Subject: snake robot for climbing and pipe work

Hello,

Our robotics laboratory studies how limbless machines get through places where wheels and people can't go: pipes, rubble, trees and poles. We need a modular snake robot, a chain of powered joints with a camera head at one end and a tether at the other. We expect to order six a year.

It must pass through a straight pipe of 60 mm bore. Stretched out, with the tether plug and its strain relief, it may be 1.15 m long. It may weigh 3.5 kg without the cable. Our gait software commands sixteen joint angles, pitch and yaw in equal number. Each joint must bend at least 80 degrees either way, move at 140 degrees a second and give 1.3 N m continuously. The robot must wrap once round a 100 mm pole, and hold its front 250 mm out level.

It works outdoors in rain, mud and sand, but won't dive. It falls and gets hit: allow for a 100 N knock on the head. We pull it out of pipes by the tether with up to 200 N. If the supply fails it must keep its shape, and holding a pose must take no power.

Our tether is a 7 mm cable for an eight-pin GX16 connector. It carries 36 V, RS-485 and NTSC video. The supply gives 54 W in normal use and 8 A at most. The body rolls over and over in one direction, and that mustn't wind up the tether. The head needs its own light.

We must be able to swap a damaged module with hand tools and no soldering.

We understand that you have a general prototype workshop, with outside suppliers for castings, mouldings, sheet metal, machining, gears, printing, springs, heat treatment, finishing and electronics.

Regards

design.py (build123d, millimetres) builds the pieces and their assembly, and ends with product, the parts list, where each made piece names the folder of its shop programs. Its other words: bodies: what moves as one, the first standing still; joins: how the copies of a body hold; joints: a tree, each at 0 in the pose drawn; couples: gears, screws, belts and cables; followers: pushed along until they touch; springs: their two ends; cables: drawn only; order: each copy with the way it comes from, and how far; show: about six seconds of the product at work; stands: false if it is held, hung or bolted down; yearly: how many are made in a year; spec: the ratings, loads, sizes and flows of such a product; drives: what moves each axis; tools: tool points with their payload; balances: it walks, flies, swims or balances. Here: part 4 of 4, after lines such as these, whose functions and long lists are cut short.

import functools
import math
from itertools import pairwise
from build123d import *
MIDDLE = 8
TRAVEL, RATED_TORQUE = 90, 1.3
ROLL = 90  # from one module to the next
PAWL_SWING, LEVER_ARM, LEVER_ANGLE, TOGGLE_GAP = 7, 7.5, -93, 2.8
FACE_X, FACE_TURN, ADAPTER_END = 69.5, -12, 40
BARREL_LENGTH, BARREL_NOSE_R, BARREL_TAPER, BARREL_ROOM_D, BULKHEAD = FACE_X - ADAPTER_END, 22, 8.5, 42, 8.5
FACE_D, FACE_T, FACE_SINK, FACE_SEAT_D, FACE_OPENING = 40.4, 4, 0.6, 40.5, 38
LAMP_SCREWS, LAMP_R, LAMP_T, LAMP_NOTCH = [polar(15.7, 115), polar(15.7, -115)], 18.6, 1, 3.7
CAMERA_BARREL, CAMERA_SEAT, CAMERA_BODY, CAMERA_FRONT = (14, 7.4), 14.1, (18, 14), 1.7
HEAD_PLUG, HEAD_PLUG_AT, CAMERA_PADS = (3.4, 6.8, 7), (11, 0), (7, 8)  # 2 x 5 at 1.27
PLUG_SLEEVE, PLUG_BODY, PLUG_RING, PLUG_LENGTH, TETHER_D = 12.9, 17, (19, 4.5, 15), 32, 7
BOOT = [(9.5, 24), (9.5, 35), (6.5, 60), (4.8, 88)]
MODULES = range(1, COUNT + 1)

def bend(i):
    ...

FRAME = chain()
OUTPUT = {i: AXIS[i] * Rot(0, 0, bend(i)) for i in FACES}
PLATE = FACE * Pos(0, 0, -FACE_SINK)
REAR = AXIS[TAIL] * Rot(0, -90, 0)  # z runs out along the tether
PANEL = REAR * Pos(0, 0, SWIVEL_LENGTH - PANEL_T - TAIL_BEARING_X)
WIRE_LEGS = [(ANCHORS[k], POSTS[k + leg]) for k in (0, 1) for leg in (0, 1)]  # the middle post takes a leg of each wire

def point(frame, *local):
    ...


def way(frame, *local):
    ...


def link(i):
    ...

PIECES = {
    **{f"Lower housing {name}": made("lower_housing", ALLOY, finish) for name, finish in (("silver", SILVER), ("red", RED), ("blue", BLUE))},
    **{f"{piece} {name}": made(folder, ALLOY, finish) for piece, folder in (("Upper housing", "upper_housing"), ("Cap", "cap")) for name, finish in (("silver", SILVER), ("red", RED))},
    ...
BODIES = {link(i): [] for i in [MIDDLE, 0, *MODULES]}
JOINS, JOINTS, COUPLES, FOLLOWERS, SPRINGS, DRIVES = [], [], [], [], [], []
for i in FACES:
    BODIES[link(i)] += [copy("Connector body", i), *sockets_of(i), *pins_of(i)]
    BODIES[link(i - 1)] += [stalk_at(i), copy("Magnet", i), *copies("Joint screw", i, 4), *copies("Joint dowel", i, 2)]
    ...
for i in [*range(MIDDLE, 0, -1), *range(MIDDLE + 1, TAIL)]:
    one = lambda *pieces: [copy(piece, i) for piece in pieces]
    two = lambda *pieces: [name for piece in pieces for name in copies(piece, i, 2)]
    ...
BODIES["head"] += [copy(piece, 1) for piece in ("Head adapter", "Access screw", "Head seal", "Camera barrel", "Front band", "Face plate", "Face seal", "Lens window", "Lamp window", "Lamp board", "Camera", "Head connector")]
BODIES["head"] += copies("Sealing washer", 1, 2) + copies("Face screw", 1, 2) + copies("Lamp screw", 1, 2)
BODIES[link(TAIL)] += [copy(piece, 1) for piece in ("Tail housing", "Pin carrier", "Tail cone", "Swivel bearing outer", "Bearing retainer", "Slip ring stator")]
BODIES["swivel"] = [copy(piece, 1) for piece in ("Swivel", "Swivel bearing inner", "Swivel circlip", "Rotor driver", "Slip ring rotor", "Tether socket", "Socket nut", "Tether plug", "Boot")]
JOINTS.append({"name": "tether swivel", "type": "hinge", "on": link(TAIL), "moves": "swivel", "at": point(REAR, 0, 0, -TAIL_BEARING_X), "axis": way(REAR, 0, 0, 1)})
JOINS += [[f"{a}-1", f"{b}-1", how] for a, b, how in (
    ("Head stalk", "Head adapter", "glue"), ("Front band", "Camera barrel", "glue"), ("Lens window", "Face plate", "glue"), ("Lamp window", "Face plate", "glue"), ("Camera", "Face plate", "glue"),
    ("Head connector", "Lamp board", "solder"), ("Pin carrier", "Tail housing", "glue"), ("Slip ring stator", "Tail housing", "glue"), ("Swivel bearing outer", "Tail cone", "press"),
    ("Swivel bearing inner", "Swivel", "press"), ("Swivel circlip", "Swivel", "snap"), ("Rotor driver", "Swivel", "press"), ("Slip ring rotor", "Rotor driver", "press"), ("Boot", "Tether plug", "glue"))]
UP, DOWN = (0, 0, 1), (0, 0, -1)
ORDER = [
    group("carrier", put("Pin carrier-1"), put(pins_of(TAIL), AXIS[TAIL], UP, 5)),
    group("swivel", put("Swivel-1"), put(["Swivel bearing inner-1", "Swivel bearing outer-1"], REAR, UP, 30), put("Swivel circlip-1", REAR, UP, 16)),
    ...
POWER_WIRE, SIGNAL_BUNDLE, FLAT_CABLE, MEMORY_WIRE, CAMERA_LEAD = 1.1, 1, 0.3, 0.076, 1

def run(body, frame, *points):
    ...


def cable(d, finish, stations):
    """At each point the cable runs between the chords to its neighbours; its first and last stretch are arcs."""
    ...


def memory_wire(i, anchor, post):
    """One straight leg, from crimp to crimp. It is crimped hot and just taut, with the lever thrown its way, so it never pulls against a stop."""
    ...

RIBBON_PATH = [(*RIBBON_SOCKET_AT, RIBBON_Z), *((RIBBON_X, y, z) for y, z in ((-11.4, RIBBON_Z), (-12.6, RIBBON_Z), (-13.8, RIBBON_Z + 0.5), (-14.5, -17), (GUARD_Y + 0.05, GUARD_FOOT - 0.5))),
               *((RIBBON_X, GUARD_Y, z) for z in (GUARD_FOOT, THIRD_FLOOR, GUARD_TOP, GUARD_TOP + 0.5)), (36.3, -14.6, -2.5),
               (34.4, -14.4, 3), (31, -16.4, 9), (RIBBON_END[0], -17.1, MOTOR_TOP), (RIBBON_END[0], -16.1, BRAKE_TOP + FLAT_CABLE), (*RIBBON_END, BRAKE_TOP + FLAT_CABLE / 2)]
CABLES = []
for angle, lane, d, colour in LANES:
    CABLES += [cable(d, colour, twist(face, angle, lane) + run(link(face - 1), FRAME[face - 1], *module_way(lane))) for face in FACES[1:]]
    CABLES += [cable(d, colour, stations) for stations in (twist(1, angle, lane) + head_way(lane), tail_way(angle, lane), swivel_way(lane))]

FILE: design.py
for i in MODULES:
    CABLES += [cable(FLAT_CABLE, "#d98a6a plastic", run(link(i), FRAME[i], *RIBBON_PATH)), *(memory_wire(i, *leg) for leg in WIRE_LEGS)]
CAMERA_BACK = -CAMERA_FRONT - CAMERA_BARREL[1] - CAMERA_BODY[1]
CABLES += [cable(CAMERA_LEAD, "black rubber", run("head", PLATE, (-1, 6, CAMERA_BACK), (0.2, 6.3, CAMERA_BACK - 2.9), (3, 7, CAMERA_BACK - 4), (5.8, 7.7, CAMERA_BACK - 2.9),
                                                  *((*CAMERA_PADS, z) for z in (CAMERA_BACK, CAMERA_BACK + 3, -FACE_T - LAMP_T)))),
           cable(TETHER_D, "#3f9a55 plastic", run("swivel", PANEL, *((0, 0, z) for z in (PLUG_LENGTH - 6, BOOT[-1][1]))))]

WAVE, WAVE_TWIST, WAVE_STEP, ARCH = 45, 36, 60, {7: -15, 8: -15, 9: 15, 10: 15}


def wave(phase):
    return {f"joint {i}": round(ARCH.get(i, 0) + WAVE * math.cos(math.radians(phase + (ROLL + WAVE_TWIST) * i)) - bend(i)) for i in MODULES}


SHOW = [{"light": True, "seconds": 0.2}, {"move": {"joint 1": -70, "joint 2": -40}, "seconds": 0.6}, {"move": {"joint 1": -45, "joint 2": 25}, "seconds": 0.6}, {"move": wave(WAVE_STEP), "seconds": 1.2},
        *({"move": wave(WAVE_STEP * k), "seconds": 0.4, "steady": True} for k in range(2, 360 // WAVE_STEP + 2)),
        {"move": {f"joint {i}": 0 for i in MODULES}, "seconds": 1.2}, {"move": {f"brake {i}": PAWL_SWING for i in MODULES}, "seconds": 0.2}]

# A joint at its lasting torque; a knock on the head that slips the first clutch at 6.8 N m; the robot drawn out of a pipe by its tether
LOADS = [{"joint": f"joint {MIDDLE}", "newton_metres": RATED_TORQUE},
         {"on": "Camera barrel-1", "newtons": 100, "way": way(OUTPUT[1], 0, -1, 0), "at": point(OUTPUT[1], FACE_X - 1.5, BARREL_NOSE_R, 0)},
         {"on": "Tether plug-1", "newtons": 200, "way": way(REAR, *UP), "at": point(PANEL, 0, 0, PLUG_LENGTH)}]

product = {
    "name": "Modular snake robot",
    "yearly": 6,
    "pieces": PIECES, "bodies": BODIES, "joins": JOINS, "joints": JOINTS, "couples": COUPLES, "followers": FOLLOWERS, "springs": SPRINGS, "drives": DRIVES,
    "tools": [{"on": "Face plate-1", "at": point(PLATE, 0, 0, 0), "payload_kg": 0}],
    "balances": True, "stands": False,
    "cables": CABLES,
    "order": ORDER,
    "show": SHOW,
    "spec": {"grams": 3150, "volts": 36, "watts": 54, "loads": LOADS},
}
